# Mobile pick-and-carry robot: product brief

**What and who for**
- A four-wheeled rover that carries a six-axis collaborative robot arm with a gripper.
- Our automation group builds it for our own plants, to feed machines that are too far apart for fixed robots.
- 40 a year.

**The work**
- 6 kg at the tool face, gripper included; parts up to 4 kg and 40 mm wide.
- The tool face reaches at least 650 mm past the front of the base.
- Repeats to ±0.1 mm.
- Tools mate to ISO 9409-1-50-4-M6.

**Getting about**
- Passes an 800 mm doorway. The base, arm not counted, turns on the spot in a 1.2 m circle.
- 1.2 m/s on the level; ramps of 10° with the part held close.
- At least 100 mm ground clearance. All wheels keep their grip with one of them on a 10 mm sill.
- At most 140 kg, for our lift tables.

**Power**
- 24 V on board, to suit our chargers; 2.6 kW installed.
- Two hours of mixed work per charge. One person changes the battery in ten minutes, with the arm in place.

**People and surroundings**
- It works among people. The arm must notice a contact and hold its pose if power fails.
- Emergency stops to ISO 13850, within reach from either side and from the operator's handheld panel.
- Dust and splashes, IP54.

**Repair**
- Our own fitters must be able to replace any gear, motor or brake on site.

**Cost and making**
- Aim: €40,000 a unit, parts and labour, and no more than €40,000 of tooling in all.
- We are special-machine builders. Two fitters assemble each unit with hand tools.

# The design

**1. What the brief asks of the structure**

Three cases size the machine:
- Arm stretched ahead with 6 kg: this loads the shoulder and tries to tip the rover.
- Turning on the spot: this loads the wheel drives.
- Facing down a 10° ramp: this unloads the rear wheels.

I budget 115 kg, so 121 kg with the payload.

**2. The arm stands at the front, its controls behind**

An arm in the middle would be steadier. But with 900 mm from shoulder to tool face (411 + 368 + 121) it would reach only 900 − 465 = 435 mm past the bumper. With J1 325 mm ahead of the middle it reaches 760 mm.

The price is tipping, so the heavy units go to the rear. About the front axle the 12 kg arm controller gives 12 × 0.469 = 5.6 kg·m, against 6 × 1.076 = 6.5 kg·m for the stretched payload. The 7 kg battery adds 7 × 0.384 = 2.7 kg·m.

**3. Turning without steering**

Steered wheels need four more actuators and room to swing. Roller wheels turn easily, but grip poorly on dusty ramps. I take fixed wheels and skid steering, with a 498 mm wheelbase shorter than the 583 mm track.

At a grip of 0.7, turning takes 0.7 × 1,187 N × 249/291.5 × 0.16 m / 4 = 28 Nm a wheel. A 400 W servo gearmotor gives 38 Nm, and 87 rpm on 320 mm tyres is 1.46 m/s.

In line, two gearmotors would be 2 × (70 + 160) = 460 mm across. Right-angle gearheads take 140 mm of the tub's 194 mm.

**4. Clearance and grip on sills**

With the gearmotors at axle height the tub's underside would be at 109 mm, and at 86 mm at full bump. So they sit 30 mm above the axles and drive through half-shafts with two universal joints. The lowest point is then the upright, at 113 mm.

A rigid frame leaves only the tyres to follow a sill. Each wheel therefore has two tube wishbones and a coil-over damper, with 23 mm of bump and 7 mm of droop. The springs act at 0.41 of the wheel's travel, so the wheel rates are about 25 N/mm in front and 17 N/mm at the rear. One wheel on a 10 mm sill shifts 5 × (25 × 17)/(25 + 17) = 51 N, and a rear wheel droops 3 mm.

**5. A welded tub under a lift-off box**

A bolted profile frame would need separate covers to keep out water. A tub of 3 mm steel walls on a 4 mm floor is frame and housing in one. Two stock slotted rails on top carry arm and enclosure, so no extrusion die is needed.

The enclosure is 2 mm aluminium, a third of the weight of steel at that thickness. The leads from chassis and arm enter by its tray. With the lid off, the shell lifts away after four screws and a few plugs, with the units still wired.

**6. Arm joints our fitters can open**

A complete bought arm saves work, but its joints go back to the supplier. I build the joints from bought gears, frameless motors, brakes and encoders.

Planetary gears with 3 arcminutes of play would move the tool 0.8 mm at 900 mm. Strain wave gears, 100:1, avoid that. Three sizes serve six axes. A quarter of the torque is lost in gear and seals, and the load's centre is taken 100 mm past the tool face:

| Axis | Needs | Rated |
|---|---|---|
| J1 | 134 × sin 5° = 12 Nm on a 5° slope | 140 Nm |
| J2 | 59 + about 75 for the arm = 134 Nm | 140 Nm (160 peak) |
| J3 | 35 + about 20 = 55 Nm | 64 Nm |
| J4, J5 | 13 + about 2 = 15 Nm | 45 Nm |
| J6 | 3 Nm, load 50 mm off axis | 45 Nm |

The arm's own shares are estimates. J2's brake holds 2 Nm × 100 = 200 Nm without power.

**7. Feeling a contact**

Motor current is the cheap way to sense touch. But J2's losses of 0.25 × 200 = 50 Nm could hide 50/0.9 = 56 N at the tool. So every joint has a torque sensor on its output: a 7075 hub and rim joined by four spokes with gauges. An emergency stop may tilt J1 by about 711 Nm, an estimate. That puts 711/(2 × 0.144) = 2.5 kN on each of the foot's rear M8 screws.

**8. Gripper**

One self-locking 3.5 Nm gearmotor turns a pinion of 9 mm pitch radius between two racks: 3.5/0.009/2 = 194 N a pad. At a friction of 0.3 two pads hold 116 N, against 39 N for a 4 kg part. The pads open to 44 mm.

**9. Processes for 40 a year**

The tooling limit rules out die casting and moulding.
- **Foot, two arm tubes, six housings:** A356, sand cast and machined at the joints. Tubes and housings are cast round cores, with nominal walls of 4.5 mm. No straight cutter could follow the forearm's passage, which steps 109 mm sideways.
- **Caps, cover rings, fascias:** PA12, sintered from powder, so five cap shapes need no moulds.
- **Tub, deck, enclosure:** laser cut and bent, the inner bend radius equal to the sheet.
- **Gear and motor cases, shafts:** turned, with the gear case's centring bores cut in one holding.
- **Bumpers and wishbones:** sawn tube, notched and welded.

**10. Power, leads and stopping**

Wheels and arm add up to 4 × 400 + 1,000 = 2,600 W, or 108 A. The battery's fuse is 100 A, so the controller holds the total under 90 A.

The arm's harness runs through hollow joint shafts, clamped at both ends of each. Between the clamps it winds half a turn and back, as slack for ±360°. Two feeds rise through glands in deck and tray; the leads of the two drive contactors and of the bus plug into the right wall, and those of the side stops come down through the lid.

The side stop knobs stand on short posts on the cradle, 662 mm up: the left one ahead of the pendant, the right one behind it, because the elbow comes down over the right front corner when the upper arm leans back. Between the tyres they would be only 214 mm up, and ISO 13850 recommends at least 600 mm. From the tyres' outer faces a hand reaches at most 350 − 108 = 242 mm inward to them.

**Assembly**
1. Weld and coat tub and bumpers.
2. Fit gearmotors, drivers and contactors, then the four corners.
3. Fit deck, rails and tray; wire the units; lower the shell and fit the lid, the cradle with its stop posts, and the pendant.
4. Build each joint: gear case, output bearing with flexspline, then the finished motor from behind.
5. Bolt down the foot with the first two joints, build the arm outward, threading the harness link by link, and add the gripper.
6. Slide in the battery drawer; close the ends with panels and bumpers.

**Service**
- Battery: take off the rear bumper and panel (four screws), free the drawer (two more), pull it out to its stop and undo the strap (four).
- Joint: prop the arm, as its brake leaves with the motor; take off the cap, release the harness's contacts from their plugs, take off board and output encoder ring, undo four long screws, and the motor comes out from behind. For the gear, part the joint at its neck as well.

**Check against the brief**
- Payload 6 kg: not shown. J2 has only 6 Nm of rated torque to spare when stretched, and the arm's 75 Nm are an estimate. Its links must be weighed; if they are heavier, they must be lightened or J2 needs a larger drive. It must start and stop gently there.
- Parts of 4 kg and 40 mm: met, 116 N of hold and 44 mm of opening.
- Reach: met, 760 mm. Repeatability: doubtful on open springs. 0.1 mm at the stretched tool is 0.1 × 498/976 = 0.05 mm at the rear wheels, or 0.9 N each, which friction in the suspension can exceed. A suspension lock for arm work has to be worked out, then tested.
- Tool interface: met, four M6 on a 50 mm circle, 31.5 mm recess, hole for a 6 mm pin.
- Doorway: met, 700 mm over the tyres. Turning circle: missed by calculation; it is under 1.08 m about the rover's middle, but the more heavily loaded front wheels draw the turning point forward, with 6 kg carried to their axle, which widens it to 2 × √(0.714² + 0.21²) = 1.49 m. In turns the front wheels must run faster than the rear, by a ratio to be tested. They then do nearly all the turning, so whether their gearmotors' 38 Nm suffice must be tested too. In its carrying pose the tool's axis is 228 mm ahead of the bumper.
- Speed: met, 1.46 m/s.
- Ramp: met by calculation. The slope pulls 206 N, and at a grip of 0.7 the wheels can push with 818 N. With the empty rover's centre of mass estimated 51 mm ahead of the middle and 358 mm high, the rear axle keeps about 235 N facing downhill with 6 kg in the carrying pose. Full braking, 375 N from the front wheels and what the rear ones can grip, leaves it (194 − 0.375 × 375)/(0.498 + 0.7 × 0.375) = 70 N.
- Clearance: met, 113 mm. Sill: met by calculation with the arm drawn in, where sill and 6 kg take 3 + 1.5 of the 7 mm of droop; missed with it stretched under full load, which by estimate already uses 6 of the rear wheels' 7 mm of droop. The sill takes 3 more, and an arm stretched over a front corner unloads one rear wheel further, so the rear dampers and their springs must allow well over 9 mm, to be worked out.
- Mass: met on the 115 kg estimate. The springs' fitted force suits about 125 kg, so the first unit must be weighed.
- 24 V and 2.6 kW: installed as asked, but not all available at once.
- Two hours: to be tested; 720 Wh allows 360 W on average. Ten-minute battery change: to be tested.
- Contact sensing: to be tested. Holding without power: met by calculation, with 200 Nm against 134 at J2, 100 against 55 at J3 and 60 against 15 at J4 and J5. Stops: placed on both sides and on the pendant, the side knobs 662 mm up, above the 600 mm that ISO 13850 recommends; conformity to be tested.
- IP54: to be tested.
- On-site repair: met; stators and rotors are glued, so they are changed together with their cases and shafts.
- Two fitters with hand tools: not shown. Bearings, dowels and clinch nuts are pressed in, so a bench press or ready-pressed parts must be arranged.
- Cost and tooling: not costed, which must be done before release. Sand casting, powder printing, cut sheet and stock rails serve them.

Trade-offs:
- With the arm stretched, the rover can tip on a slope. A safety controller must let the arm stretch only on gentle slopes, and the wheels run only with the arm drawn in. It must also cap the stretched arm's speed, to be worked out: an emergency stop's 711 Nm exceed even the 115 × 9.81 × 0.198 = 223 Nm that hold the rear wheels down with the arm drawn in and empty. They would also load J2 far beyond its 160 Nm peak.
- The joints have no hard stops, so keep-out zones protect the rover from its own arm; these are still to be set and tested.
- The front springs pass the side trims by little more than 1 mm at full bump. Welded sheet can be out by as much, so the trims must be shortened to end behind the springs.
- A full-speed collision carries 0.5 × 121 × 1.46² = 129 J and may bend the bumper. It can also injure people, so safety laser scanners must stop the rover before it touches anyone; they add cost.

**Not yet safe among people**

Work among people is missed: the scanners' places and fields, the rover's stopping distance and the safety controller's limits have to be worked out.

The model that follows has none of these changes yet. Scanners, safety controller, keep-out zones, rear dampers, suspension lock, side trims, the arm's weight, wheel speeds and costing all hold up its release.

design.py (build123d, millimetres) builds the pieces and their assembly, and ends with product, the parts list, where each made piece names the folder of its shop programs. Its other words: bodies: what moves as one, the first standing still; joins: how the copies of a body hold; joints: a tree, each at 0 in the pose drawn; stops: copies that meet at the end of a range; loops: pins that close a linkage; couples: gears, screws, belts and cables; rolls: how it runs on the floor; springs: their two ends; cables: drawn only; order: each copy with the way it comes from, and how far; show: about six seconds of the product at work; along: threaded on before the wire is fixed; bends: pressed aside as the other moves; yearly: how many are made in a year; spec: the ratings, loads, sizes and flows of such a product; drives: what moves each axis; tools: tool points with their payload. Part 1 of 5:

FILE: design.py
"""Skid-steer rover with a six-axis collaborative arm, its controller's enclosure and a parallel gripper. The rover faces -y."""

import math
from collections import defaultdict
from functools import cache
from types import SimpleNamespace as Sizes

from build123d import *


# ---------------------------------------------------------------- sizes: fits and threads
SLIP, WIDE_SLIP, GLUE, PRESS, SEAT = 0.04, 0.1, 0.08, 0.08, 0.01  # on the diameter: play of a pilot, in a casting's bore and under glue; grip of a plug and of a bearing's ring
CENTRED = 0.01  # play of each pilot that centres a strain wave gear
LEAD = 0.5  # lead-in chamfer
PITCH = {2: 0.4, 2.5: 0.45, 3: 0.5, 4: 0.7, 5: 0.8, 6: 1, 8: 1.25, 12: 1.75, 16: 1.5}
CLEAR = {2: 2.4, 2.5: 2.9, 3: 3.4, 4: 4.5, 5: 5.5, 6: 6.6, 8: 9}
CAP_HEAD = {2: 3.8, 2.5: 4.5, 3: 5.5, 4: 7, 5: 8.5, 6: 10, 8: 13}
COUNTERBORE = {3: 6, 4: 8, 5: 9.5, 6: 11, 8: 15}
SUNK_HEAD = 2.24  # ISO 10642: head over thread diameter
CLINCH = {5: (6.4, 8.7, 2), 6: (8.7, 11, 4)}  # shank, body, height
ANTENNA_STUD = 7
BEARINGS = {6804: (20, 23.8, 32, 7), 6805: (25, 28.8, 37, 7), 3205: (25, 33.6, 52, 20.6)}  # bore, inner ring, outside, width

# ---------------------------------------------------------------- sizes: wheels and suspension (x outward from the centre line)
TRACK, WHEELBASE = 583, 498
TYRE_D, TYRE_W, AXLE_Z, SIDEWALL_RIB_D = 320, 114, 160, 240
LUGS, LUG_W, LUG_H, LUG_ANGLE = 13, 9, 7, 47
LUG_ROWS = [(-5, 0.2), (10, 0.4), (25, 2), (40, 6.5), (54, 15)]  # across the tread: distance from the middle, drop of the lug's top
RIM_D, RIM_SEAT_D, RIM_W, RIM_T = 178, 152, 90, 3
WHEEL_PCD, WHEEL_PILOT_D = 60, 40
PIVOT_X, LINK_OUT, LINK_DROP, PIVOT_RISE = 135, 100, 30, 37  # inner pivots; a wishbone's reach and drop; pivots above and below the shaft
LINK = math.hypot(LINK_OUT, LINK_DROP)
LINK_ANGLE = math.degrees(math.atan2(LINK_DROP, LINK_OUT))
DRIVE_Z, UPRIGHT_X = AXLE_Z + LINK_DROP, PIVOT_X + LINK_OUT
SWING, DROOP = 13, 4  # degrees of bump and of droop from the ride height
PIN_D, PIN_THREAD, PIN_TAIL = 8, 6, 11  # ISO 7379 shoulder screws
PIN_NUT = (10, 5.7, 9.1, 14.2, 1.1)  # DIN 6926: across the flats, their height, the whole height, the flange and its thickness
BUSH_D, BUSH_L, BUSH_FLANGE, END_PLAY = 10, 10, 1, 0.2
EYE_D, LEG_D, LEG_WALL, LEG_INNER_Y, LEG_OUTER_Y = 16, 12, 2, 28, 8
BRACKET_T, BRACKET_GAP, BRACKET_H, BRACKET_LIP = 4, 82, 100, 12
DAMPER_TOP, DAMPER_FOOT = (140, 292), (228, 218)
DAMPER_GAP, DAMPER_EYE_D, DAMPER_BRACKET_Z = 42, 18, 246  # the damper's bracket reaches from this height up to the wall's top flange
DAMPER_L = math.dist(DAMPER_TOP, DAMPER_FOOT)
DAMPER_ANGLE = math.degrees(math.atan2(DAMPER_TOP[1] - DAMPER_FOOT[1], DAMPER_FOOT[0] - DAMPER_TOP[0]))
SPRING_D, SPRING_TURNS, SPRING_FROM, SPRING_TO, BUMP_RUBBER = 38, 5, 32, 90, (22, 15)
# The arm stands over the front axle, so the front springs are the stiffer. As fitted, each carries its corner of the unladen rover
DAMPERS = {"front": Sizes(name="Damper", wire=6.5, rate=145, free=63.5), "rear": Sizes(name="Rear damper", wire=6, rate=100, free=62.5)}
UPRIGHT_W, UPRIGHT_GAP, UPRIGHT_EAR, UPRIGHT_SLOT, UPRIGHT_L = 60, 40, 10, 21, 48
RETAINER_T, RETAINER_SCREWS = 2, 46
HUB_BEARING, HUB_FLANGE_D, HUB_FLANGE_T, HUB_GAP, HUB_HEX = 3205, 80, 9, 6, 14
HUB_X = UPRIGHT_X + UPRIGHT_L  # the bearing's outer face
DISC_X = HUB_X + HUB_GAP + HUB_FLANGE_T
CROSS_X, YOKE_D, YOKE_DEPTH, YOKE_EAR, EAR_W, YOKE_GAP, CROSS_PIN = 140, 32, 15, 16, 6, 22, 8
GEARHEAD, MOTOR_FRAME, MOTOR_L, MOTOR_PILOT_D, MOTOR_BOLTS, MOTOR_SHAFT_L, MOTOR_PLUG_X = 70, 60, 160, 40, 52, 26, 21.5
SPLINE = (6, 16, 20, 4)  # ISO 14: count, root, outside, width
PLUNGE_SPLINE, PLUNGE_L, PLUNGE, SLEEVE_D, WIPER_L = (6, 13, 16, 3.5), 30, 5, 24, 12  # a half-shaft slides on this spline, so long, by so much each way

# ---------------------------------------------------------------- sizes: chassis
TUB_X, TUB_Y, TUB_Z, TUB_T, TUB_LIP_X, FLOOR_T = 100, 370, 139, 3, 131, 4
DECK_Z, DECK_T, DECK_X, DECK_Y = 324, 3, 135, 414
WING_ANGLE, WING_END, WING_MIDDLE, WING_Y = 30, 37, 75, 110  # the wings' widths are measured down their slope
TUB_TOP, FLOOR_Z, PANEL_Y, PANEL_X = DECK_Z - DECK_T, TUB_Z + FLOOR_T, TUB_Y + TUB_T, 145
EAR_TOP, EAR_T = 228, 8  # the lugs on the walls that the end panels are screwed to
END_GAP, END_GASKET = 2, (3, 8)  # the lugs stand proud of the tub, and the end panels squeeze their foam by a third: thickness, width
FUSE_BOX, FUSE_Z, ISOLATOR, ISOLATOR_Z = (76, 36, 48), 168, (36, 33), 168  # through the left and the right wall, between the wheels
NOSE_T, NOSE_TOP, NOSE_OUT, NOSE_RIDGE, NOSE_CHEEK = 2, 250, 12, (20, 40), 60
KEY_Z, KEY_D, STOP_D = 201, 16, 22
STOP_AT, STOP_H, STOP_KNOB_D, PENDANT_KNOB_D = [(-108, 402, 0), (112, 105, 90)], 45, 40, 30  # the side stops stand on the cradle, more than 600 above the ground: x, y, turn; the right one is behind the pendant, clear of the elbow
STOP_POST, STOP_FLANGE, STOP_SCREWS = (44, 3.5), (68, 46, 7), (56, 16)  # the post that carries each: diameter, wall
RAIL_X, RAIL_W, RAIL_H, RAIL_Y = 115, 40, 15, (-420, 412)
RAIL_FLOOR, RAIL_LIP, RAIL_SLOT, RAIL_CHAMBER, RAIL_SIDE_SLOT = 3.5, 3, 8.2, 16, 3.2
WING_HOLE = (14, 335, 6)  # near the rear of each wing: distance down its slope, y, diameter
RAIL_SCREWS_Y = (-355, -292, -200, -20, 180, 330)
RAIL_TOP = DECK_Z + RAIL_H
FASCIA_DEPTH, FASCIA_BEZEL, FASCIA_RECESS, FASCIA_WALL = 45, 3.5, 26, 3
FASCIA_CHIN = [(166, 298), (129, 270), (100, 268), (67, 252)]
FASCIA_MOUTH = [(127, 319), (158, 300), (122, 275), (92, 275), (66, 284)]
FASCIA_FLOOR = [(100, 317), (128, 301), (104, 289), (88, 289), (64, 295)]
FASCIA_LEDGE, NAME_FIELD, NAME_Z = (2.5, 1.2), (112, 24, 0.8), 268  # a step round the mouth: width, depth; a field sunk into the chin
FASCIA_SCREWS = [(x * side, z) for x, z in ((50, 266), (110, 304)) for side in (-1, 1)]
LIGHT_Z, LENS, LENS_PITCH, LIGHT_BOARD, LIGHT_SCREWS_X, LIGHT_GAP = 308, (57, 12, 2), 60, (196, 14), (-94, 94), 7.5
LENS_CORNER, LIGHT_END_R = 1.5, 5  # the light bar's two ends are round
BUMPER_D, BUMPER_WALL, BUMPER_Y, BUMPER_X, BUMPER_GAP_X, BUMPER_Z, POST_X, STAY_D, STAY_WALL = 16, 2, 457, 208, 60, (166, 236), 123, 12, 3
BUMPER_FOOT, BUMPER_BOLTS = (108, 145, 151, 227, 5), [(136, 182), (136, 218)]  # foot: x0, x1, z0, z1, thickness
TRIM_Y, TRIM_OUT, TRIM_W, TRIM_T = (-262, -112), 11, 28, 1  # thin, as the front damper rises close under it at full bump
# The battery lies at the rear, against the arm's weight, on a drawer whose two tails stay between the runners when it is drawn out
SHELF_Z, SHELF_Y, SHELF_T, SHELF_LIP, SHELF_SCREWS_Y, SHELF_PLAY, SHELF_TRAVEL = 232, (-350, 360), 2, 26, 60, 1, 475
SHELF_X, TAIL_W, HORN, LEAD_NOTCH = TUB_X - TUB_T - SHELF_PLAY / 2, 26, (30, 36), (45, 84, 308)  # horn: length, height; notch: from x, to x, from y
RUNNER, GLIDE_T, HANDLE, HANDLE_Y = (10, 720, 4), 1, (64, 36, 8), 348  # runner: width, length, thickness; handle: centres, height, bar
BATTERY, BATTERY_Y, STRAP_W, STRAP_FOOT, STRAP_SCREWS_X, STRAP_GAP = (168, 340, 74), 135, 40, 26, 11, 4
SIDE_PAD, TOP_PAD = (100, 20, 15), (STRAP_W, 200, 6)  # foam, squeezed by a third
PLATE_X, PLATE_Y, PLATE_T, PLATE_SCREWS_Y = 135, (-420, -226), 18, (-395, -320, -245)
MOUNT_Z = RAIL_TOP + PLATE_T
BOARD_T = 1.6

# ---------------------------------------------------------------- sizes: enclosure
SKIN_T, SKIN_R = 2, 2
BOX_FLOOR_X, BOX_WAIST_X, BOX_ROOF_X = 176, 222, 177
BOX_WAIST_Z, BOX_LEDGE_Z, BOX_ROOF_Z = 420, 450, 585
BOX_FRONT_Y = (-160, -135, -45, 15)  # at the floor, the waist, the ledge and the roof
BOX_REAR_Y = (412, 440)  # at the floor and above the waist
BOX_FLANGE = 28
BOX_NOTCH, ARM_CABLE_D = (-124, 34), 10  # the front wall's lower right corner is open, so that the shell lifts off over the arm's cable: to x, distance up the wall
ENTRY_AT, ENTRY_T, ENTRY_LAP, ENTRY_FOOT, ENTRY_SCREWS_X = (-148, 19), 4, 6, (12, 8), (-164, -141)  # the plate behind it: its gland, as the notch; foot: depth, height
BOX_SCREWS_Y = (BOX_FRONT_Y[0] - 17, BOX_REAR_Y[0] - 18)
LID_GAP, LID_GASKET_T, TRAY_SEAL, WALL_GAP = 2, 3, (2, 10), 1.5  # foam, squeezed by a third; the tray's seal: thickness, width
LID_Z = BOX_ROOF_Z + LID_GAP
HATCH_X, HATCH_Y, LID_X, LID_Y, LID_SCREWS = 142, (55, 412), 170, (42, 430), [(x, y) for x in (-161, 161) for y in (100, 236, 372)]
CRADLE_X, CRADLE_TOP, CRADLE_GAP_X = 148, 606, 108
PENDANT, PENDANT_X, PENDANT_Y, PENDANT_STOP = (232, 200, 24), -6, 265, (98, 14)
# The pendant's two headed studs drop into keyholes and slide along them, until a sprung pin snaps into its rear edge
PENDANT_STUDS, STUD_D, STUD_HEAD, STUD_PLAY, KEYHOLE_L = (-60, 60), 6, (12, 3), 0.3, 12
LATCH, LATCH_X, LATCH_Z, LATCH_PIN, LATCH_SCREWS = (46, 22, 5), -40, 15, (6, 6), 32  # flange: length, width, thickness; pin: diameter, depth in the pendant
FAN, FAN_T, FAN_SCREWS, FAN_X, FAN_Z, FILTER_T, OUTLET, OUTLET_Y = 80, 25, 71.5, 100, 500, 6, (150, 120, 5), 40
GLAND_D, GLAND_CABLE_D, GROMMET_D, SIDE_LEAD_D = 16, 7, 10, 6
FEEDS = [(28, -128), (56, -128)]  # the enclosure's 24 V comes straight up through deck and tray, in the fork of the battery's drawer
INLET_X, INLETS_Y, SOCKETS_Y = -164, (394, 376, 270), (338, 312, 50)  # the leads of the two drive contactors and of the bus: their holes in the tray's floor and their sockets in the right wall
MOUNTS_Y, MOUNT_D, MOUNT_H, RACK_PLATE = (-85, 352), 20, 15, (160, -105, 372, 4)
RACK_Z = RAIL_TOP + SKIN_T + MOUNT_H
TAB, TAB_T = 12, 2  # the feet of the electrical units


def unit(size, grams, label, *spots, turn=0):
    """A spot is x, y and, for a copy that lies another way, its own turn."""
    return Sizes(size=size, grams=grams, label=label, spots=spots, turn=turn)


FLOOR_UNITS = {  # on the tub's floor
    "Wheel driver": unit((34, 88, 56), 300, "servo driver 24 V, 20 A, 60 A peak, CAN, with brake output", *[(x, y) for y in (-334, 334) for x in (-50, 50)], turn=90),
    "Main controller": unit((110, 44, 30), 180, "vehicle controller 24 V with CAN, tilt sensor, radio receiver and light outputs", (0, -160), turn=90),
    "Main contactor": unit((40, 44, 52), 350, "contactor 100 A, 24 V coil with suppressor", (0, -25)),
    "Contactor": unit((40, 44, 52), 350, "contactor 100 A, 24 V coil with suppressor, with mirror contact", (0, 25), (0, 135, 90)),
    "Precharge unit": unit((36, 24, 26), 60, "precharge unit 24 V: 4.7 ohm, 50 W, with its relay and a delayed contact for the contactor's coil", (0, 215), turn=90)}
RACK_UNITS = {  # in the enclosure
    "Arm controller": unit((280, 210, 185), 12000, "DC arm controller 48 V, 20 A, with braking shunt and safe torque off", (0, 220)),
    "Converter": unit((200, 70, 58), 1100, "DC converter 24 V to 48 V, 1000 W, with inrush limiter", (0, 60)),
    "Computer": unit((100, 100, 42), 650, "fanless computer 24 V, 25 W", (-35, -42)),
    "Router": unit((76, 56, 28), 200, "wireless router 24 V, 5 W", (66, -42), turn=90),
    "Fuse block": unit((50, 30, 36), 90, "fuse block 32 V, 60 A studs, three ways of 3 A", (-137, 62), turn=90),
    "Safety relay": unit((80, 23, 56), 180, "two-channel safety relay 24 V, with prompt and delayed contacts and a feedback loop", (142, -15), turn=90)}
UNITS = {**FLOOR_UNITS, **RACK_UNITS}
for units, z in ((FLOOR_UNITS, FLOOR_Z), (RACK_UNITS, RACK_Z + RACK_PLATE[3])):
    for u in units.values():
        u.z = z

# ---------------------------------------------------------------- sizes: arm
ARM_Y, SHOULDER_H, UPPER_ARM, FOREARM, HAND = -325, 155, 411, 368, 121
POSE = (2, 0, 89, 0, 91, 0)
LIMITS, SPEEDS = (360, 360, 150, 360, 360, 360), (150, 150, 180, 225, 225, 225)
RATIO = 100
WALL, RING_T, RING_PLAY, NECK_GAP = 4.5, 2, 0.25, 1
NECK_SCREWS, CIRCLE = 8, 8  # radial screws of a neck, screws of a bolt circle
NECK_DOWEL, NECK_DOWEL_OUT, NECK_SLOT = (45, -5), 4, (4.1, 7.2)  # the dowel that clocks a sensor or spigot: angle, z; the neck's slot for it: width, depth
CAP_WALL, CAP_BAND, GASKET_T, GASKET_GAP, FELT_T = 2.5, 7, 3, 2, 3  # foam and felt are squeezed by a third
CAP_CREASE, CAP_LIP, CAP_PLAY, REGISTER_WALL = 9, 5, 0.4, 3.5  # the cap's lip sits in a bore of the housing, which takes a push or a knock
STACK, WINDING, FLANGE_T, DIAPHRAGM_T, GEAR_WALL_T, CASE_WALL_T, SHIELD_T, BRAKE_T = 26, 4, 4, 3, 7, 11, 9, 13
ENCODER_T, HEAD_T, HEAD_GAP, SHIM_T, RING_SCREW = 4, 0.7, 0.5, 0.5, (2.5, 4)  # a ring, a read head and the air between; the shim is chosen to give that gap
PILLARS, PILLAR_ANGLES, PILLAR_STUD, READER_FOOT = (30, 10), (0, 115, 245), 5, (5, 6)  # pillars: under the drive board and under the cap; a foot of the encoder reader: diameter, height
TIE_ANGLES, SHIELD_ANGLES, BRAKE_ANGLES, READER_ANGLES, HEAD_ANGLES = (45, 135, 225, 315), (90, 270), (30, 150, 270), (90, 210, 330), (0, 180)
LEAD_ANGLE, LEAD_SLOT, CASE_DOWEL, DOWEL_PLAY, BEARING_SPIGOT = 180, (8, 6), (3, 10), 0.1, 3  # the motor's leads leave by a slot: width, reach over the stator
AMPLIFIER_D, AMPLIFIER_BORE, AMPLIFIER_SCREWS, SENSOR_RECESS, SENSOR_GAP, SLIT = 48, 17, 15, 3, 2, (7, 3)
RING_ANGLE, SENSOR_DOWEL = 22.5, (4, 10)  # the amplifier's two screws and the two dowels stand between the hub's screws
GENERATOR_W, FLAT, CLIP_T, CLIP_GROOVE, SHAFT_NOSE, SHAFT_SEAL_W = 9, 0.7, 1.2, 1.3, 3, 3  # the wave generator sits on a flat, behind a circlip DIN 471
WAVE_T, WAVE_W, WAVE_GAP, WAVES = 0.4, 3.4, 1.5, 4  # the wave washer that preloads a rotor's bearings with 120 N
BOARD_SHIFT, MOTOR_PINS = 3, 3.5  # a drive board reaches out over the motor's leads; the pitch of its MR30
# A rubber clamp grips the harness at each end of an output tube, and the cores twist between the two
CLAMP_T, CLAMP_SQUEEZE, CORE_SQUEEZE, CLAMP_SLIT = 4, 0.8, 0.3, 0.6  # the squeezes are on the diameter
LANES, BUS_D, SENSOR_LEAD_D, LAY = {"plus": -45, "minus": 45, "sensor": 135, "bus": 225}, 3, 1.6, 180  # where each core lies; for slack they wind so many degrees one way, and back
CUP_FLOOR, CUP_WALL, CUP_H, CUP_SCREW, SNOUT_GAP = 1.2, 1.5, 6, (2.2, 6.5), 0.7  # the cable guide on a drive board: its cup holds the clamp, and its snout ends over the tube's mouth
# The 48 V comes to a drive board by one latching crimp plug and leaves by another; both lie flat and open toward +x.
# mouth: from the first pin to where the cores leave the plug; pegs: to the holes that hold the socket, and their diameter; cores: their offset along y and their height
MEGA_FIT = Sizes(kind="Mega-Fit", amps=23, mouth=24.5, pegs=[(7.3, 3)], cores={"plus": (0, 9.7), "minus": (0, 4)})
JST_VH = Sizes(kind="VH", amps=10, mouth=20, pegs=[], cores={"plus": (2, 4.5), "minus": (-2, 4.5)})

# What lies behind the gear is shared by J1 to J3 (LARGE) and by J4 to J6 (SMALL)
LARGE = Sizes(name="Large", bearing_w=15, gear_end=45, ball=6805, bore=19, seal_d=21, clip_d=22.9, wave_free=2.2, tube=(15, 12),
              brake_d=60, brake_pcd=52, pillar_r=35, board_d=86, board_bore=16, lead_d=2.2, trunk_d=3, trunk_amps=20,
              power=MEGA_FIT, power_at={"tube": (-8, 18), "branch": (-2.5, 29)}, lane_r=2.6, throat=9, clamp_d=16)
SMALL = Sizes(name="Small", bearing_w=13, gear_end=37, ball=6804, bore=14.5, seal_d=16, clip_d=18, wave_free=1.9, tube=(12, 9),
              brake_d=48, brake_pcd=41, pillar_r=28, board_d=70, board_bore=13, lead_d=1.8, trunk_d=2.2, trunk_amps=8,
              power=JST_VH, power_at={"tube": (-7, 14), "branch": (-5.5, 23.5)}, lane_r=2.1, throat=7.5, clamp_d=14)
for f in (LARGE, SMALL):
    f.wall_back = f.gear_end + CASE_WALL_T
    f.case_end = f.wall_back + STACK + 2 * WINDING + 2
    f.shield_end = f.case_end + SHIELD_T
    f.reader_z = f.shield_end + BRAKE_T + READER_FOOT[1]
    f.ring_z = f.reader_z - HEAD_T - HEAD_GAP - ENCODER_T, f.reader_z + BOARD_T + HEAD_T + HEAD_GAP
    f.board_z = f.shield_end + PILLARS[0]
    f.board_top = f.board_z + BOARD_T
    f.cap_z = f.board_top + PILLARS[1]
    f.tube_end, f.tube_end_d = f.ring_z[1] + ENCODER_T, f.tube[0] - 1
    f.journal_d, _, f.ball_d, f.ball_w = BEARINGS[f.ball]
    f.hub_d, f.rotor_seat_d = f.journal_d - 1, f.journal_d + 3
    f.clip_z = f.gear_end - GENERATOR_W
    f.hub_seats = (f.clip_z - SHAFT_NOSE, f.gear_end + 1), (f.shield_end, f.ring_z[0] + ENCODER_T)

# The three drives, named by the size of their strain wave gear
SIZE_25 = Sizes(size=25, name="Large", frame=LARGE, ring_w=16, neck_screw=5, bearing=(66, 112), main_pcd=102, main_screw=(4, 25), case_d=92, spline=(85, 11, 75), spline_screw=(4, 16), cup_d=62,
                boss=(40, 20, 30), flex_screw=(6, 16), stator=(76, 47), motor_nm=2.0, brake_nm=2, sensor=(106, 88, 63, 22), hub_pcd=50, hub_screw=(5, 16), way_r=49.5, rated=140, peak=160, grams=(230, 50, 140, 520, 170))
SIZE_20 = Sizes(size=20, name="Elbow", frame=LARGE, ring_w=14, neck_screw=4, bearing=(60, 100), main_pcd=89, main_screw=(4, 25), case_d=78, spline=(70, 7, 62), spline_screw=(3, 16), cup_d=51,
                boss=(32, 16, 24), flex_screw=(5, 16), stator=(60, 38), motor_nm=1.0, brake_nm=1, sensor=(98, 76, 55, 10), hub_pcd=44, hub_screw=(4, 14), way_r=46.5, rated=64, peak=95, grams=(120, 40, 95, 330, 90))
SIZE_17 = Sizes(size=17, name="Small", frame=SMALL, ring_w=13, neck_screw=4, bearing=(44, 76), main_pcd=70, main_screw=(3, 20), case_d=64, spline=(60, 7, 54), spline_screw=(3, 12), cup_d=43,
                boss=(29, 14, 22), flex_screw=(4, 12), stator=(50, 31), motor_nm=0.6, brake_nm=0.6, sensor=(68, 56, 41, 8), hub_pcd=32, hub_screw=(3, 12), way_r=35, rated=45, peak=50, grams=(70, 22, 55, 230, 60))
DRIVES = (SIZE_25, SIZE_20, SIZE_17)
# bearing: inner ring and outside; spline: outside, width, bolt circle; spline_screw: thread, count; boss: the flexspline's, with its bore and bolt circle; stator: outside, bore;
# sensor: outside, rim's bore, hub, spoke; way_r: where the harness passes the motor; grams: circular spline, flexspline, wave generator, stator, rotor. Gear and seals lose a quarter of the torque.
for d in DRIVES:
    d.motor_pilot, d.tie_r = d.cup_d + 2, (d.spline[0] - 3.5) / 2
    d.trunk_d = (LARGE if d is SIZE_25 else SMALL).trunk_d  # in its tube


def coupling(drive, d):
    """Where two castings meet: a neck that takes a sensor or spigot of this drive, under a ring d across."""
    neck_d = d - 2 * (RING_T + RING_PLAY)
    return Sizes(d=d, w=drive.ring_w, neck_d=neck_d, bore=drive.sensor[0], screw=drive.neck_screw, screw_l=14 if neck_d - drive.sensor[0] > 10 else 10, screw_z=-(drive.ring_w + NECK_GAP) / 2)


RING_122, RING_114, RING_90, RING_82 = coupling(SIZE_25, 122), coupling(SIZE_20, 114), coupling(SIZE_17, 90), coupling(SIZE_17, 82)

# A housing is a barrel along z from its mouth, with a branch along x. belly: radius, and where it is reached; branch: x of the shoulder, z of the axis;
# seam: z on the axis, slant; crown: the cap's flat end (x, z, radius, slant).
BASE = Sizes(name="Base", drive=SIZE_25, mouth=RING_122, belly=(63, 50), neck=RING_122, branch=(64, 63), seam=(112, 18), crown=(-9, 153, 47, 18))
SHOULDER = Sizes(name="Shoulder", drive=SIZE_25, mouth=RING_122, belly=(63, 50), neck=RING_114, branch=(65, 63), seam=(112, 18), crown=BASE.crown)
ELBOW = Sizes(name="Elbow", drive=SIZE_20, mouth=RING_114, belly=(59, 50), neck=RING_114, branch=(62, 63), seam=(109, 19), crown=(-9, 156, 43, 20))
ROLL = Sizes(name="Roll", drive=SIZE_17, mouth=RING_90, belly=(49, 55), neck=RING_114, branch=(66, 59), seam=(110, 15), crown=(-6, 153, 36, 12))
WRIST = Sizes(name="Wrist", drive=SIZE_17, mouth=RING_90, belly=(49, 75), neck=RING_90, branch=(50, 47), seam=(89, 15), crown=(-5, 152, 35, 12))
TOOL = Sizes(name="Hand", drive=SIZE_17, mouth=RING_82, belly=(47, 60), neck=RING_90, branch=(49, 60), seam=(100, 15), crown=(-6, 151, 34, 12))
HOUSINGS = (BASE, SHOULDER, ELBOW, ROLL, WRIST, TOOL)
for h in HOUSINGS:
    h.reach = h.branch[0] + h.neck.w
    h.seat_z = h.drive.frame.bearing_w + FLANGE_T
    h.boss_z = h.seat_z + 4 * h.drive.main_screw[0] + 1
    h.register_d = 2 * (h.belly[0] - REGISTER_WALL)
    h.register_z = round(h.seam[0] - h.belly[0] * math.tan(math.radians(h.seam[1])) - CAP_LIP - 1)

FOOT_H = SHOULDER_H - BASE.branch[1]
FOOT_SIDE, FOOT_CORNER, FOOT_RIM_H, FOOT_SKIRT_H, FOOT_BOLTS, FOOT_BOLT_Z, FOOT_PLUG_Z = 180, 16, 13, 29, 144, 12, 50
ARM_PLUG_L, ARM_PLUG_BACK = 28, 24  # the arm's connector outside the foot, and with the harness's plug inside it
FOOT_DOWELS, DOWEL_D, DOWEL_SLOT_L, DOWEL_DEPTH = [(-72, 0), (72, 0)], 6, 8, 12  # the foot has a round hole for the first and a slot for the second
TUBE_L = UPPER_ARM - SHOULDER.reach - ELBOW.reach
TUBE_WAIST_D, TUBE_FLARE = 82, (62, 42)
FOREARM_L = FOREARM - ROLL.branch[1] - WRIST.reach
FOREARM_STEP, FOREARM_WAIST_D = WRIST.branch[1] + TOOL.reach, 74
TOOL_L, TOOL_D, TOOL_FLOOR, TOOL_SOCKET_Z = HAND - TOOL.branch[1], 70, 14, -27
TOOL_PCD, TOOL_PILOT_D, TOOL_PILOT_H = 50, 31.5, 6  # ISO 9409-1-50-4-M6
TOOL_ROOM_Z, TOOL_MODULE = TOOL_FLOOR + 3 - TOOL_L, (25, 25, 10)

# ---------------------------------------------------------------- sizes: gripper (z down from the tool flange)
COUPLING_T, TENON, GRIP, GRIP_CORNER = 8, (30, 20, 18), (62, 58), 6
HEAD_H, BODY_H, GUIDE_T, TENON_SCREWS_X, GRIP_SCREWS = 30, 64, 4, 8, (48, 46)
GRIP_PANEL, PANEL_BEVEL = (44, 54, 1.5, 5), 0.5  # sunk into the body's front and back: width, height, depth, corner
MOTOR_POCKET, GRIP_MOTOR, GRIP_MOTOR_SCREWS_X, GRIP_SHAFT_D, GRIP_KEY = (44, 40, 48), (36, 44), 14, 8, 3
MODULE, PINION_TEETH, RACK, BACKLASH = 1, 18, (35, 10, 10.9), 0.1  # rack: length, width behind the pitch line, height
STROKE, FINGER_L, FINGER_T, FINGER_W, ROOT, TONGUE = 22, 38, 11, 16, (11, 4), (18, 6, 2.6)  # a finger's root: height, thickness; a rack's tongue: length, width, corner
PAD, PAD_T = 14, 1.5
PITCH_R = MODULE * PINION_TEETH / 2
CHANNEL = (2 * (PITCH_R + RACK[1]) + 0.1, RACK[2] + 0.1)
CHANNEL_L, CHANNEL_CORNER = RACK[0] + STROKE + 1, 3.2  # closed at both ends, and packed with grease
BODY_Z = -COUPLING_T - HEAD_H
GUIDE_Z = BODY_Z - BODY_H
TONGUE_X, TONGUE_Y, FINGER_SCREWS = STROKE + 4 - TONGUE[0] / 2, PITCH_R + RACK[1] / 2, 9


# ================================================================ features that many pieces share
CUT = Mode.SUBTRACT
ON, UNDER = (Align.CENTER, Align.CENTER, Align.MIN), (Align.CENTER, Align.CENTER, Align.MAX)
X, Y, Z = Vector(1, 0, 0), Vector(0, 1, 0), Vector(0, 0, 1)
FLIP = Rot(180, 0, 0)


def sin(degrees):
    return math.sin(math.radians(degrees))


def cos(degrees):
    return math.cos(math.radians(degrees))


def tan(degrees):
    return math.tan(math.radians(degrees))


def facing(point, way):
    """A place whose z points along way."""
    return Plane(point, z_dir=way).location


def polar(r, angles, z=0, way=Z):
    return [facing((r * cos(a), r * sin(a), z), way) for a in angles]


def bolt_circle(pcd, count, z=0, way=Z, start=0):
    return polar(pcd / 2, [start + 360 * k / count for k in range(count)], z, way)


def radial(r, z, count, start=0):
    return [Rot(0, 0, start + 360 * k / count) * facing((r, 0, z), X) for k in range(count)]


def rectangle(a, b, z=0, way=Z):
    return [facing((x * a / 2, y * b / 2, z), way) for x in (-1, 1) for y in (-1, 1)]


def both_sides(half):
    """An outline from its right half."""
    return [*half, *[(-p[0], *p[1:]) for p in reversed(half)]]


def chamfered(profile):
    """The corners of a profile; a third number is the chamfer of that corner."""
    points = []
    for k, corner in enumerate(profile):
        here = Vector(corner[:2])
        beside = (Vector(profile[k - 1][:2]), Vector(profile[(k + 1) % len(profile)][:2]))
        points += [here + (p - here).normalized() * corner[2] for p in beside] if len(corner) > 2 else [here]
    return [(p.X, p.Y) for p in points]


def outline(points, plane=Plane.XY):
    return plane * Face(Wire.make_polygon([(*p, 0) for p in points]))


def turned(profile, at=Location(), mode=Mode.ADD):
    """Revolves (r, z) corners about the z of a place."""
    add(at * Solid.revolve(outline(chamfered(profile), Plane.XZ), 360, Axis.Z), mode=mode)


def sleeve(bore, d, z0, z1, at=Location(), mode=Mode.ADD):
    turned([(bore / 2, z0), (d / 2, z0), (d / 2, z1), (bore / 2, z1)], at, mode)


def block(x, y, z, mode=Mode.ADD):
    add(Solid.make_box(x[1] - x[0], y[1] - y[0], z[1] - z[0], Plane((x[0], y[0], z[0]))), mode=mode)


def holes(places, d, depth, above=0):
    """Holes into the work from places on its face."""
    with Locations(*[at * Pos(0, 0, above) for at in places]):
        Cylinder(d / 2, depth + above, align=UNDER, mode=CUT)


def sunk_holes(places, screw, depth, above=1):
    """Clearance holes with the countersink of ISO 10642."""
    head, hole = SUNK_HEAD * screw / 2, CLEAR[screw] / 2
    tool = Solid.revolve(outline([(0, -depth), (hole, -depth), (hole, hole - head), (head + above, above), (0, above)], Plane.XZ), 360, Axis.Z)
    add([at * tool for at in places], mode=CUT)


def bored_holes(places, screw, head_depth, depth):
    """Clearance holes with a counterbore; the places are where the heads bear."""
    holes(places, CLEAR[screw], depth)
    holes(places, COUNTERBORE[screw], 0, above=head_depth)


def folded(panels, t, r, corner=0):
    """Sheet metal. panels: flat outlines on one of its faces, which meet at sharp edges; these become bends of inner radius r.
    The metal lies behind the first panel, whose corners run anticlockwise. corner: the radius of the free corners."""
    panels = [[Vector(p) for p in panel] for panel in panels]
    sides = lambda panel: list(zip(panel, panel[1:] + panel[:1]))
    normal = lambda panel: sum((a.cross(b) for a, b in sides(panel)), Vector()).normalized()
    on_edge = lambda p, e: abs((p - e[0]).length + (p - e[1]).length - (e[1] - e[0]).length) < 1e-7
    in_line = lambda e, g: all(on_edge(p, e) for p in g) or all(on_edge(p, g) for p in e)
    meeting = lambda i, j: [(a, b) for a, e in enumerate(sides(panels[i])) for b, g in enumerate(sides(panels[j])) if in_line(e, g)]
    setback, bends = defaultdict(float), []
    for j in range(1, len(panels)):
        i = next(i for i in range(j) if meeting(i, j))
        a, b = meeting(i, j)[0]
        along = (sides(panels[i])[a][1] - panels[i][a]).normalized()
        if along.dot(sides(panels[j])[b][1] - panels[j][b]) > 0:
            panels[j].reverse()
            a, b = meeting(i, j)[0]
        angle = normal(panels[i]).get_angle(normal(panels[j]))
        convex = normal(panels[i]).cross(normal(panels[j])).dot(along) > 0
        setback[i, a] = setback[j, b] = (r + t * convex) * tan(angle / 2)
        bends.append((i, a, j, b, along, angle, convex))
    flats, solids = [], []
    for i, panel in enumerate(panels):
        n = normal(panel)
        ways = [(b - a).normalized() for a, b in sides(panel)]
        flats.append([p + (ways[k] * setback[i, (k - 1) % len(panel)] - ways[k - 1] * setback[i, k]) / ways[k - 1].cross(ways[k]).dot(n) for k, p in enumerate(panel)])
        face = Face(Wire.make_polygon(flats[i]))
        free = [p for k, p in enumerate(panel) if not setback[i, k] and not setback[i, (k - 1) % len(panel)]]
        if corner and free:
            face = face.fillet_2d(corner, [v for v in face.vertices() if any((Vector(v) - p).length < 1e-6 for p in free)])
        solids.append(Solid.extrude(face, -n * t))
    for i, a, j, b, along, angle, convex in bends:
        (p, q), (u, v), n = sides(flats[i])[a], sides(flats[j])[b], normal(panels[i])
        start, end = p + along * max(0, (v - p).dot(along)), q + along * min(0, (u - q).dot(along))
        axis = Axis(start - n * (r + t), along) if convex else Axis(start + n * r, -along)
        solids.append(Solid.revolve(Face(Wire.make_polygon([start, end, end - n * t, start - n * t])), angle, axis))
    add(solids)


def strip(path, span, along):
    """The panels of a sheet of one width: path is its section, span its extent along the axis "x", "y" or "z"."""
    point = lambda p, s: {"x": (s, *p), "y": (p[0], s, p[1]), "z": (*p, s)}[along]
    return [[point(a, span[0]), point(b, span[0]), point(b, span[1]), point(a, span[1])] for a, b in zip(path, path[1:])]


# ================================================================ standard parts
@cache
def make_screw(standard, d, length):
    head, high = {"ISO4762": (CAP_HEAD.get(d), d), "ISO7380": (1.9 * d if d < 6 else 10.5, 0.55 * d), "TAPPING": (1.9 * d, 0.83 * d)}.get(standard, (0, 0))
    shank = [(0, -length), (d / 2, -length, 0.1 * d)]
    with BuildPart() as screw:
        if standard == "ISO10642":
            turned([*shank, (d / 2, (1 - SUNK_HEAD) * d / 2), (SUNK_HEAD * d / 2, 0), (0, 0)])
        elif standard in ("ISO4026", "ISO4017"):
            turned([*shank, (d / 2, 0), (0, 0)])
        elif standard == "ISO4762":
            turned([*shank, (d / 2, 0), (head / 2, 0), (head / 2, high, 0.1 * d), (0, high)])
        else:
            turned([*shank, (d / 2, 0), (head / 2, 0), (head / 2, 0.2 * high), (0.4 * head, 0.65 * high), (0.23 * head, high), (0, high)])
        with BuildSketch(Plane.XY.offset(high)):
            RegularPolygon({6: 5, 8: 6.5}[d] if standard == "ISO4017" else (0.4 if standard == "ISO4762" else 0.27) * d, 6, major_radius=False)
        extrude(amount=0.66 * d) if standard == "ISO4017" else extrude(amount=-0.4 * d, mode=CUT)
    return screw.part


@cache
def make_shoulder_screw(length):
    with BuildPart() as screw:
        turned([(0, -length - PIN_TAIL), (PIN_THREAD / 2, -length - PIN_TAIL, LEAD), (PIN_THREAD / 2, -length), (PIN_D / 2 - 0.02, -length), (PIN_D / 2 - 0.02, 0), (6.5, 0), (6.5, 5.5, LEAD), (0, 5.5)])
        with BuildSketch(Plane.XY.offset(5.5)):
            RegularPolygon(2, 6, major_radius=False)
        extrude(amount=-3, mode=CUT)
    return screw.part


@cache
def make_lock_nut(d):
    flats, high, collar = {4: (7, 3.2, 5), 12: (18, 10.8, 14.4)}[d]
    with BuildPart() as nut:
        with BuildSketch():
            RegularPolygon(flats / 2, 6, major_radius=False)
        extrude(amount=high)
        Cylinder(0.45 * flats, collar, align=ON)
        Hole(d / 2)
    return nut.part


@cache
def make_flange_nut():
    flats, high, collar, flange_d, flange_t = PIN_NUT
    with BuildPart() as nut:
        with BuildSketch():
            RegularPolygon(flats / 2, 6, major_radius=False)
        extrude(amount=high)
        Cylinder(flange_d / 2, flange_t, align=ON)
        Cylinder(0.45 * flats, collar, align=ON)
        Hole(PIN_THREAD / 2)
    return nut.part


@cache
def make_clinch_nut(d):
    shank, body, high = CLINCH[d]
    with BuildPart() as nut:
        turned([(d / 2, -0.9), (shank / 2, -0.9), (shank / 2, 0), (body / 2, 0), (body / 2, high), (d / 2, high)])
    return nut.part


@cache
def make_ring(bore, d, high):
    """Washers, dowels and the like."""
    with BuildPart() as ring:
        turned([(bore / 2, 0), (d / 2, 0, 0.3), (d / 2, high, 0.3), (bore / 2, high)])
    return ring.part


def make_bearing(number, ring):
    bore, inner, d, w = BEARINGS[number]
    race = lambda r: [(r, w / 2 - 1.5), (r + 1.2, w / 2 - 0.3), (r + 1.2, w / 2 + 0.3), (r, w / 2 + 1.5)]
    r = inner / 2 + (0.06 if ring == "outer" else 0)
    with BuildPart() as bearing:
        turned([(bore / 2, 0), (r, 0), *race(r), (r, w), (bore / 2, w)] if ring == "inner" else [(d / 2, 0, 0.3), (r + 0.2, 0), *race(r), (r + 0.2, w), (d / 2, w, 0.3)])
    return bearing.part


@cache
def make_slot_nut():
    with BuildPart() as nut:
        Box(RAIL_CHAMBER - 2, 20, 5, align=UNDER)
        chamfer(nut.faces().sort_by(Axis.Z)[0].edges().filter_by(Axis.Y), 1.5)
        Hole(3)
    return nut.part


@cache
def make_pillar(length):
    with BuildPart() as pillar:
        with BuildSketch():
            RegularPolygon(2.5, 6, major_radius=False)
        extrude(amount=length)
        Cylinder(1.5, PILLAR_STUD, align=UNDER)
        holes([Pos(0, 0, length)], 3, PILLAR_STUD + 1.5)
    return pillar.part


@cache
def make_thumb_screw():
    with BuildPart() as screw:
        turned([(0, -12), (2.5, -12, LEAD), (2.5, 0), (5, 0), (5, 7.5), (10, 7.5, LEAD), (10, 11.5, LEAD), (0, 11.5)])
    return screw.part


@cache
def make_socket(d, thread, length):
    """A round panel socket with its plug."""
    with BuildPart() as socket:
        turned([(0, -7), (thread / 2, -7), (thread / 2, 0), (d / 2, 0), (d / 2, 3), (0.4 * d, 3), (0.4 * d, 5), (d / 2, 5), (d / 2, 0.75 * length, 1), (0.25 * d, 0.75 * length), (0.2 * d, length), (0, length)])
    return socket.part


@cache
def make_arm_plug():
    with BuildPart() as plug:
        add(make_socket(23, 16, ARM_PLUG_L))
        turned([(0, -ARM_PLUG_BACK), (6.5, -ARM_PLUG_BACK, 1), (6.5, 0), (0, 0)])
    return plug.part


@cache
def make_panel_nut(d):
    with BuildPart() as nut:
        with BuildSketch():
            RegularPolygon(d / 2 + 2, 6, major_radius=False)
            Circle(d / 2, mode=CUT)
        extrude(amount=3)
    return nut.part


@cache
def make_cable_gland(cable_d):
    bore, r = cable_d / 2, GLAND_D / 2
    with BuildPart() as gland:
        turned([(bore, -8), (r, -8), (r, 0), (10.5, 0), (10.5, 3.5), (7.6, 3.5), (7.6, 5.5), (10.5, 5.5), (10.5, 22, 2), (bore, 22)])
    return gland.part


@cache
def make_antenna():
    with BuildPart() as antenna:
        turned([(0, -ANTENNA_STUD), (6, -ANTENNA_STUD), (6, 0), (15, 0), (14, 12), (0, 12)])
        fillet(antenna.edges().sort_by(Axis.Z)[-1], 5)
    return antenna.part


@cache
def make_stop_button():
    with BuildPart() as button:
        turned([(0, -28), (STOP_D / 2, -28), (STOP_D / 2, 0), (15, 0), (15, 6, 1), (9, 6), (9, 11), (0, 11)])
    return button.part


@cache
def make_stop_knob(d):
    with BuildPart() as knob:
        turned([(0, 11), (11, 11), (d / 2, 15), (d / 2, 25), (0, 25)])
        fillet(knob.edges().sort_by(Axis.Z)[-1], 3)
    return knob.part


@cache
def make_key_switch():
    with BuildPart() as switch:
        turned([(0, -28), (KEY_D / 2, -28), (KEY_D / 2, 0), (9.5, 0), (9.5, 3), (6, 3), (6, 12, 1), (0, 12)])
        block((-0.8, 0.8), (-4, 4), (6, 12), CUT)
    return switch.part


FUSE_SCREWS, ISOLATOR_SCREWS = ([Pos(s * (size[0] / 2 + 9), 0, 0) for s in (-1, 1)] for size in (FUSE_BOX, ISOLATOR))


@cache
def make_fuse_box():
    """z = 0 is the outside of the wall: the terminals lie under it, the fuses over it, behind a sealed lid."""
    length, high, deep = FUSE_BOX
    with BuildPart() as box:
        for grow, z, amount in (((-0.4, -0.4), 0, -deep), ((32, 8), 0, 3), ((0, 2), 3, 22)):
            with BuildSketch(Plane.XY.offset(z)):
                RectangleRounded(length + grow[0], high + grow[1], 4)
            extrude(amount=amount)
        holes([Pos(0, 0, 3) * at for at in FUSE_SCREWS], CLEAR[5], 3)
    return box.part


@cache
def make_isolator():
    """z = 0 is the outside of the wall."""
    d, deep = ISOLATOR
    with BuildPart() as switch:
        with BuildSketch():
            RectangleRounded(d + 32, d + 8, 12)
        extrude(amount=3)
        turned([(0, -deep), (d / 2 - 0.2, -deep, 1), (d / 2 - 0.2, 10, 1), (0, 10)])
        block((-4, 4), (-d / 2, d / 2), (10, 26))
        holes([Pos(0, 0, 3) * at for at in ISOLATOR_SCREWS], CLEAR[5], 3)
    return switch.part


def unit_feet(u, z=TAB_T):
    return [Pos(side * (u.size[0] + TAB) / 2, y, z) for side in (-1, 1) for y in ((-u.size[1] / 3, u.size[1] / 3) if u.grams > 1000 else (0,))]


def unit_places(u):
    return [Pos(x, y, u.z) * Rot(0, 0, own[0] if own else u.turn) for x, y, *own in u.spots]


def unit_threads(units):
    return [at * foot for u in units.values() for at in unit_places(u) for foot in unit_feet(u, 0)]


@cache
def make_unit(name):
    """A bought electrical unit: its case on two feet, with plug terminals in a row on top."""
    u = UNITS[name]
    length, width, high = u.size
    with BuildPart() as case:
        Box(length, width, high - 6, align=ON)
        fillet(case.edges().filter_by(Axis.Z), 3)
        Box(length + 2 * TAB, width - 6, TAB_T, align=ON)
        Box(length - 10, min(width - 8, 24), high, align=ON)
        holes(unit_feet(u), CLEAR[4], TAB_T)
    return case.part


# ================================================================ chassis
CORNERS = {f"{end} {side}": Pos(0, y, 0) * Rot(0, 0, turn) for end, y in (("front", -WHEELBASE / 2), ("rear", WHEELBASE / 2)) for side, turn in (("left", 0), ("right", 180))}
ENDS = (Location(), Rot(0, 0, 180))  # front and rear; also left and right
DRIVE_AT = Pos(TUB_X, 0, DRIVE_Z)
MOTOR_HOLES = [facing((0, 0, 0), X) * at for at in rectangle(MOTOR_BOLTS, MOTOR_BOLTS)]
RAIL_HOLES = [Pos(x, y, TUB_TOP) for x in (-RAIL_X, RAIL_X) for y in RAIL_SCREWS_Y]
SHELF_AT = Pos(SHELF_PLAY / 2, 0, 0)  # against the left wall
SHELF_HOLES = [facing((TUB_X, y, SHELF_Z + 16), X) for y in (-SHELF_SCREWS_Y, SHELF_SCREWS_Y)]
FUSE_AT, ISOLATOR_AT = (Plane((s * TUB_X, 0, z), x_dir=Y * s, z_dir=X * s).location for s, z in ((1, FUSE_Z), (-1, ISOLATOR_Z)))
WALL_SCREWS = [FUSE_AT * at for at in FUSE_SCREWS] + [ISOLATOR_AT * at for at in ISOLATOR_SCREWS]
# The tips of thumb screws stop the drawer's horns: one pair at home, the other, which is taken out to free it, at the end of its travel.
HOME_STOPS, OUT_STOPS = ([facing((s * TUB_X, y, SHELF_Z + HORN[1] - 4), X * s) for s in (-1, 1)] for y in (SHELF_Y[0] - 2.5, SHELF_Y[0] + HORN[0] + SHELF_TRAVEL + 2.5))
STOP_POSTS = [Pos(x, y, CRADLE_TOP) * Rot(0, 0, turn) for x, y, turn in STOP_AT]
POST_SCREWS = [post * at for post in STOP_POSTS for at in rectangle(*STOP_SCREWS)]
STRAP_HOLES = [Pos(x, BATTERY_Y + y * (BATTERY[1] / 2 + STRAP_FOOT - 9), SHELF_Z + SHELF_T) for x in (-STRAP_SCREWS_X, STRAP_SCREWS_X) for y in (-1, 1)]
HANDLE_HOLES = [facing((s * HANDLE[0] / 2, HANDLE_Y, SHELF_Z), -Z) for s in (-1, 1)]
BUMPER_HOLES = [facing((side * x, -PANEL_Y, z), -Y) for x, z in BUMPER_BOLTS for side in (-1, 1)]
FASCIA_HOLES = [facing((x, -TUB_Y, z), Y) for x, z in FASCIA_SCREWS]
KEY_AT, LIGHT_LEAD = facing((0, -PANEL_Y, KEY_Z), -Y), facing((0, -PANEL_Y, 288), -Y)
SOCKETS, RADIO_AT = [facing((-TUB_X, y, 212), -X) for y in SOCKETS_Y], facing((TUB_X, 50, 210), X)
DECK_GLANDS = [facing((x, y, TUB_TOP), -Z) for x, y in FEEDS]
TUB_END = TUB_Y - END_GAP


def wing(width, y, lift=0):
    """A point on the left wing, width down its slope."""
    return (DECK_X + width * cos(WING_ANGLE) + lift * sin(WING_ANGLE), y, DECK_Z - width * sin(WING_ANGLE) + lift * cos(WING_ANGLE))


def wing_width(y):
    return WING_MIDDLE - (WING_MIDDLE - WING_END) * (abs(y) - WING_Y) / (DECK_Y - WING_Y)

@cache
def make_tub_floor():
    with BuildPart() as floor:
        block((TUB_T - TUB_X, TUB_X - TUB_T), (-TUB_END, TUB_END), (TUB_Z, FLOOR_Z))
        holes(unit_threads(FLOOR_UNITS), 4, FLOOR_T)
    return floor.part


@cache
def make_wall_lug():
    with BuildPart() as lug:
        with BuildSketch() as sketch:
            Polygon((TUB_X, TUB_Z), (PANEL_X, TUB_Z), (PANEL_X, EAR_TOP), (TUB_X, EAR_TOP), align=None)
            fillet(sketch.vertices().group_by(Axis.X)[-1], 5)
            with Locations(*BUMPER_BOLTS):
                Circle(3, mode=CUT)
        extrude(amount=EAR_T / 2, both=True)
    return lug.part


@cache
def make_runner():
    with BuildPart() as runner:
        Box(*RUNNER, align=UNDER)
    return runner.part


@cache
def make_glide_strip():
    with BuildPart() as glide:
        Box(*RUNNER[:2], GLIDE_T, align=ON)
    return glide.part


@cache
def make_tub_wall(side):
    """side: 1 on the left, -1 on the right."""
    path = [(side * TUB_LIP_X, TUB_TOP - TUB_T), (side * TUB_X, TUB_TOP - TUB_T), (side * TUB_X, TUB_Z)]
    with BuildPart() as tub:
        folded(strip(path, (-TUB_END, TUB_END)[::side], "y"), TUB_T, TUB_T)
        holes([corner * DRIVE_AT * facing((0, 0, 0), X) for corner in CORNERS.values()], MOTOR_PILOT_D + 0.4, TUB_T)
        holes([corner * DRIVE_AT * at for corner in CORNERS.values() for at in MOTOR_HOLES], CLEAR[6], TUB_T)
        holes(RAIL_HOLES, CLINCH[6][0], TUB_T)
        holes(SHELF_HOLES, CLEAR[5], TUB_T)
        holes([*SOCKETS, RADIO_AT], 12, TUB_T)
        holes([*WALL_SCREWS, *HOME_STOPS, *OUT_STOPS], CLINCH[5][0], TUB_T)
        holes([ISOLATOR_AT], ISOLATOR[0], TUB_T)
        with BuildSketch(Plane(FUSE_AT)):
            RectangleRounded(*FUSE_BOX[:2], 4)
        extrude(amount=-TUB_T, mode=CUT)
    return tub.part


@cache
def make_stop_post():
    """z = 0 is the top of the cradle. The switch's nut goes on from the open foot."""
    (d, wall), length, (long, high, t) = STOP_POST, STOP_H, STOP_FLANGE
    with BuildPart() as post:
        with BuildSketch():
            RectangleRounded(long, high, 6)
        extrude(amount=t)
        turned([(0, t), (d / 2 + 1, t), (d / 2, t + 4), (d / 2, length, 2), (0, length)])
        turned([(0, 0), (d / 2 - wall, 0), (d / 2 - wall, length - wall, 2), (STOP_D / 2 + 0.15, length - wall), (STOP_D / 2 + 0.15, length), (0, length)], mode=CUT)
        holes(rectangle(*STOP_SCREWS, t), CLEAR[5], t)
    return post.part


@cache
def make_end_panel():
    with BuildPart() as panel:
        with BuildSketch(Plane.XZ.offset(TUB_Y)) as sketch:
            Polygon(*both_sides([(PANEL_X, TUB_Z), (PANEL_X, EAR_TOP), (122, 250), (122, TUB_TOP - 0.5)]), align=None)
            fillet(sketch.vertices(), 5)
        extrude(amount=TUB_T)
        holes(BUMPER_HOLES, CLEAR[6], TUB_T)
        holes(FASCIA_HOLES, CLEAR[4], TUB_T)
        holes([KEY_AT], KEY_D, TUB_T)
        holes([LIGHT_LEAD], GROMMET_D, TUB_T)
    return panel.part


@cache
def make_end_gasket():
    """It lies on the ends of floor and walls, and under the deck"""
    t, w = END_GASKET
    with BuildPart() as gasket:
        with BuildSketch(Plane.XZ.offset(TUB_Y)):
            Polygon(*both_sides([(TUB_X, TUB_Z), (TUB_X, TUB_TOP - 12), (TUB_X + 5, TUB_TOP - 7), (TUB_X + 5, TUB_TOP + 0.5)]), align=None)
            with Locations((0, (TUB_Z + TUB_TOP) / 2)):
                RectangleRounded(2 * (TUB_X - w), TUB_TOP - TUB_Z - 2 * w, 5, mode=CUT)
        extrude(amount=-t)
    return gasket.part


@cache
def make_nose():
    (top, bottom), front, back = NOSE_RIDGE, -PANEL_Y - NOSE_OUT, -PANEL_Y - NOSE_T + 0.02
    cheek = lambda s: [(s * top, front, NOSE_TOP), (s * bottom, front, FLOOR_Z), (s * (bottom + NOSE_CHEEK), back, FLOOR_Z), (s * (top + NOSE_CHEEK), back, NOSE_TOP)]
    with BuildPart() as nose:
        folded([both_sides([(bottom, front, FLOOR_Z), (top, front, NOSE_TOP)]), cheek(-1), cheek(1)], NOSE_T, NOSE_T)
        with BuildSketch(Plane.XZ.offset(-front)):
            with Locations((0, KEY_Z - 4)):
                RectangleRounded(21, 66, 4)
        extrude(amount=-NOSE_T, mode=CUT)
    return nose.part


@cache
def make_deck():
    wings = [[(s * x, y, z) for x, y, z in (wing(0, -DECK_Y), wing(WING_END, -DECK_Y), wing(WING_MIDDLE, -WING_Y), wing(WING_MIDDLE, WING_Y), wing(WING_END, DECK_Y), wing(0, DECK_Y))] for s in (-1, 1)]
    with BuildPart() as deck:
        folded([both_sides([(DECK_X, -DECK_Y, DECK_Z), (DECK_X, DECK_Y, DECK_Z)]), *wings], DECK_T, DECK_T, corner=3)
        holes([Pos(0, 0, DECK_T) * at for at in RAIL_HOLES], CLEAR[6], DECK_T)
        holes(DECK_GLANDS, GLAND_D, DECK_T)
        a, b = (Vector(wing(wing_width(y) - 10, y)) for y in (-195, -120))
        for s in (-1, 1):
            mirrored = lambda v: Vector(s * v.X, v.Y, v.Z)
            with BuildSketch(Plane(mirrored(a + b) / 2, x_dir=mirrored(b - a), z_dir=(s * sin(WING_ANGLE), 0, cos(WING_ANGLE)))):
                SlotOverall((b - a).length, 7)
            extrude(amount=-DECK_T, mode=CUT)
            holes([facing(mirrored(Vector(wing(*WING_HOLE[:2]))), (s * sin(WING_ANGLE), 0, cos(WING_ANGLE)))], WING_HOLE[2], DECK_T)
    return deck.part


TRIM_ENDS = [Vector(wing(wing_width(y) + TRIM_OUT - TRIM_W / 2, y, -DECK_T)) for y in TRIM_Y]


@cache
def make_trim():
    length = (TRIM_ENDS[1] - TRIM_ENDS[0]).length
    with BuildPart() as trim:
        with BuildSketch():
            RectangleRounded(length, TRIM_W, 9)
        extrude(amount=TRIM_T)
    return trim.part


def rail_section():
    """Slotted profile 15 x 40: slot 8 on top, and a narrow slot in each side."""
    lip, side, mouth = RAIL_H - RAIL_LIP, RAIL_W / 2, RAIL_SIDE_SLOT / 2
    cell = [(side, mouth), (side - 2, mouth), (side - 2, 5), (side - 6, 5), (side - 9.5, 1.5)]
    with BuildSketch() as section:
        RectangleRounded(RAIL_W, RAIL_H, 1.5, align=(Align.CENTER, Align.MIN))
        Polygon(*both_sides([(RAIL_CHAMBER / 2 - 2.4, RAIL_FLOOR), (RAIL_CHAMBER / 2, RAIL_FLOOR + 2.4), (RAIL_CHAMBER / 2, lip), (RAIL_SLOT / 2, lip), (RAIL_SLOT / 2, RAIL_H)]), align=None, mode=CUT)
        with Locations((0, RAIL_H / 2)), PolarLocations(0, 2):
            Polygon(*cell, *[(x, -y) for x, y in reversed(cell)], align=None, mode=CUT)
    return section.sketch


@cache
def make_rail():
    with BuildPart() as rail:
        extrude(Plane.XZ.offset(-RAIL_Y[1]) * rail_section(), RAIL_Y[1] - RAIL_Y[0], dir=-Y)
        bored_holes([Pos(0, y, RAIL_FLOOR) for y in RAIL_SCREWS_Y], 6, RAIL_H, RAIL_FLOOR)
    return rail.part


LENS_Y = -PANEL_Y - FASCIA_DEPTH + FASCIA_RECESS
LENSES = [Plane((k * LENS_PITCH, LENS_Y + LENS[2] - 0.5, LIGHT_Z), x_dir=X * (k or 1), z_dir=-Y).location for k in (0, -1, 1)]
LIGHT_AT = Plane((0, LENS_Y + FASCIA_WALL + LIGHT_GAP + BOARD_T, LIGHT_Z), x_dir=X, z_dir=-Y).location


def lens_outline(end, grow=0):
    """An end lens is round toward +x."""
    with BuildSketch() as shape:
        Rectangle(LENS[0] + 2 * grow, LENS[1] + 2 * grow)
        fillet(shape.vertices().group_by(Axis.X)[-1], max(0.5, (LIGHT_END_R if end else LENS_CORNER) + grow))
        fillet(shape.vertices().group_by(Axis.X)[0], max(0.5, LENS_CORNER + grow))
    return shape.sketch
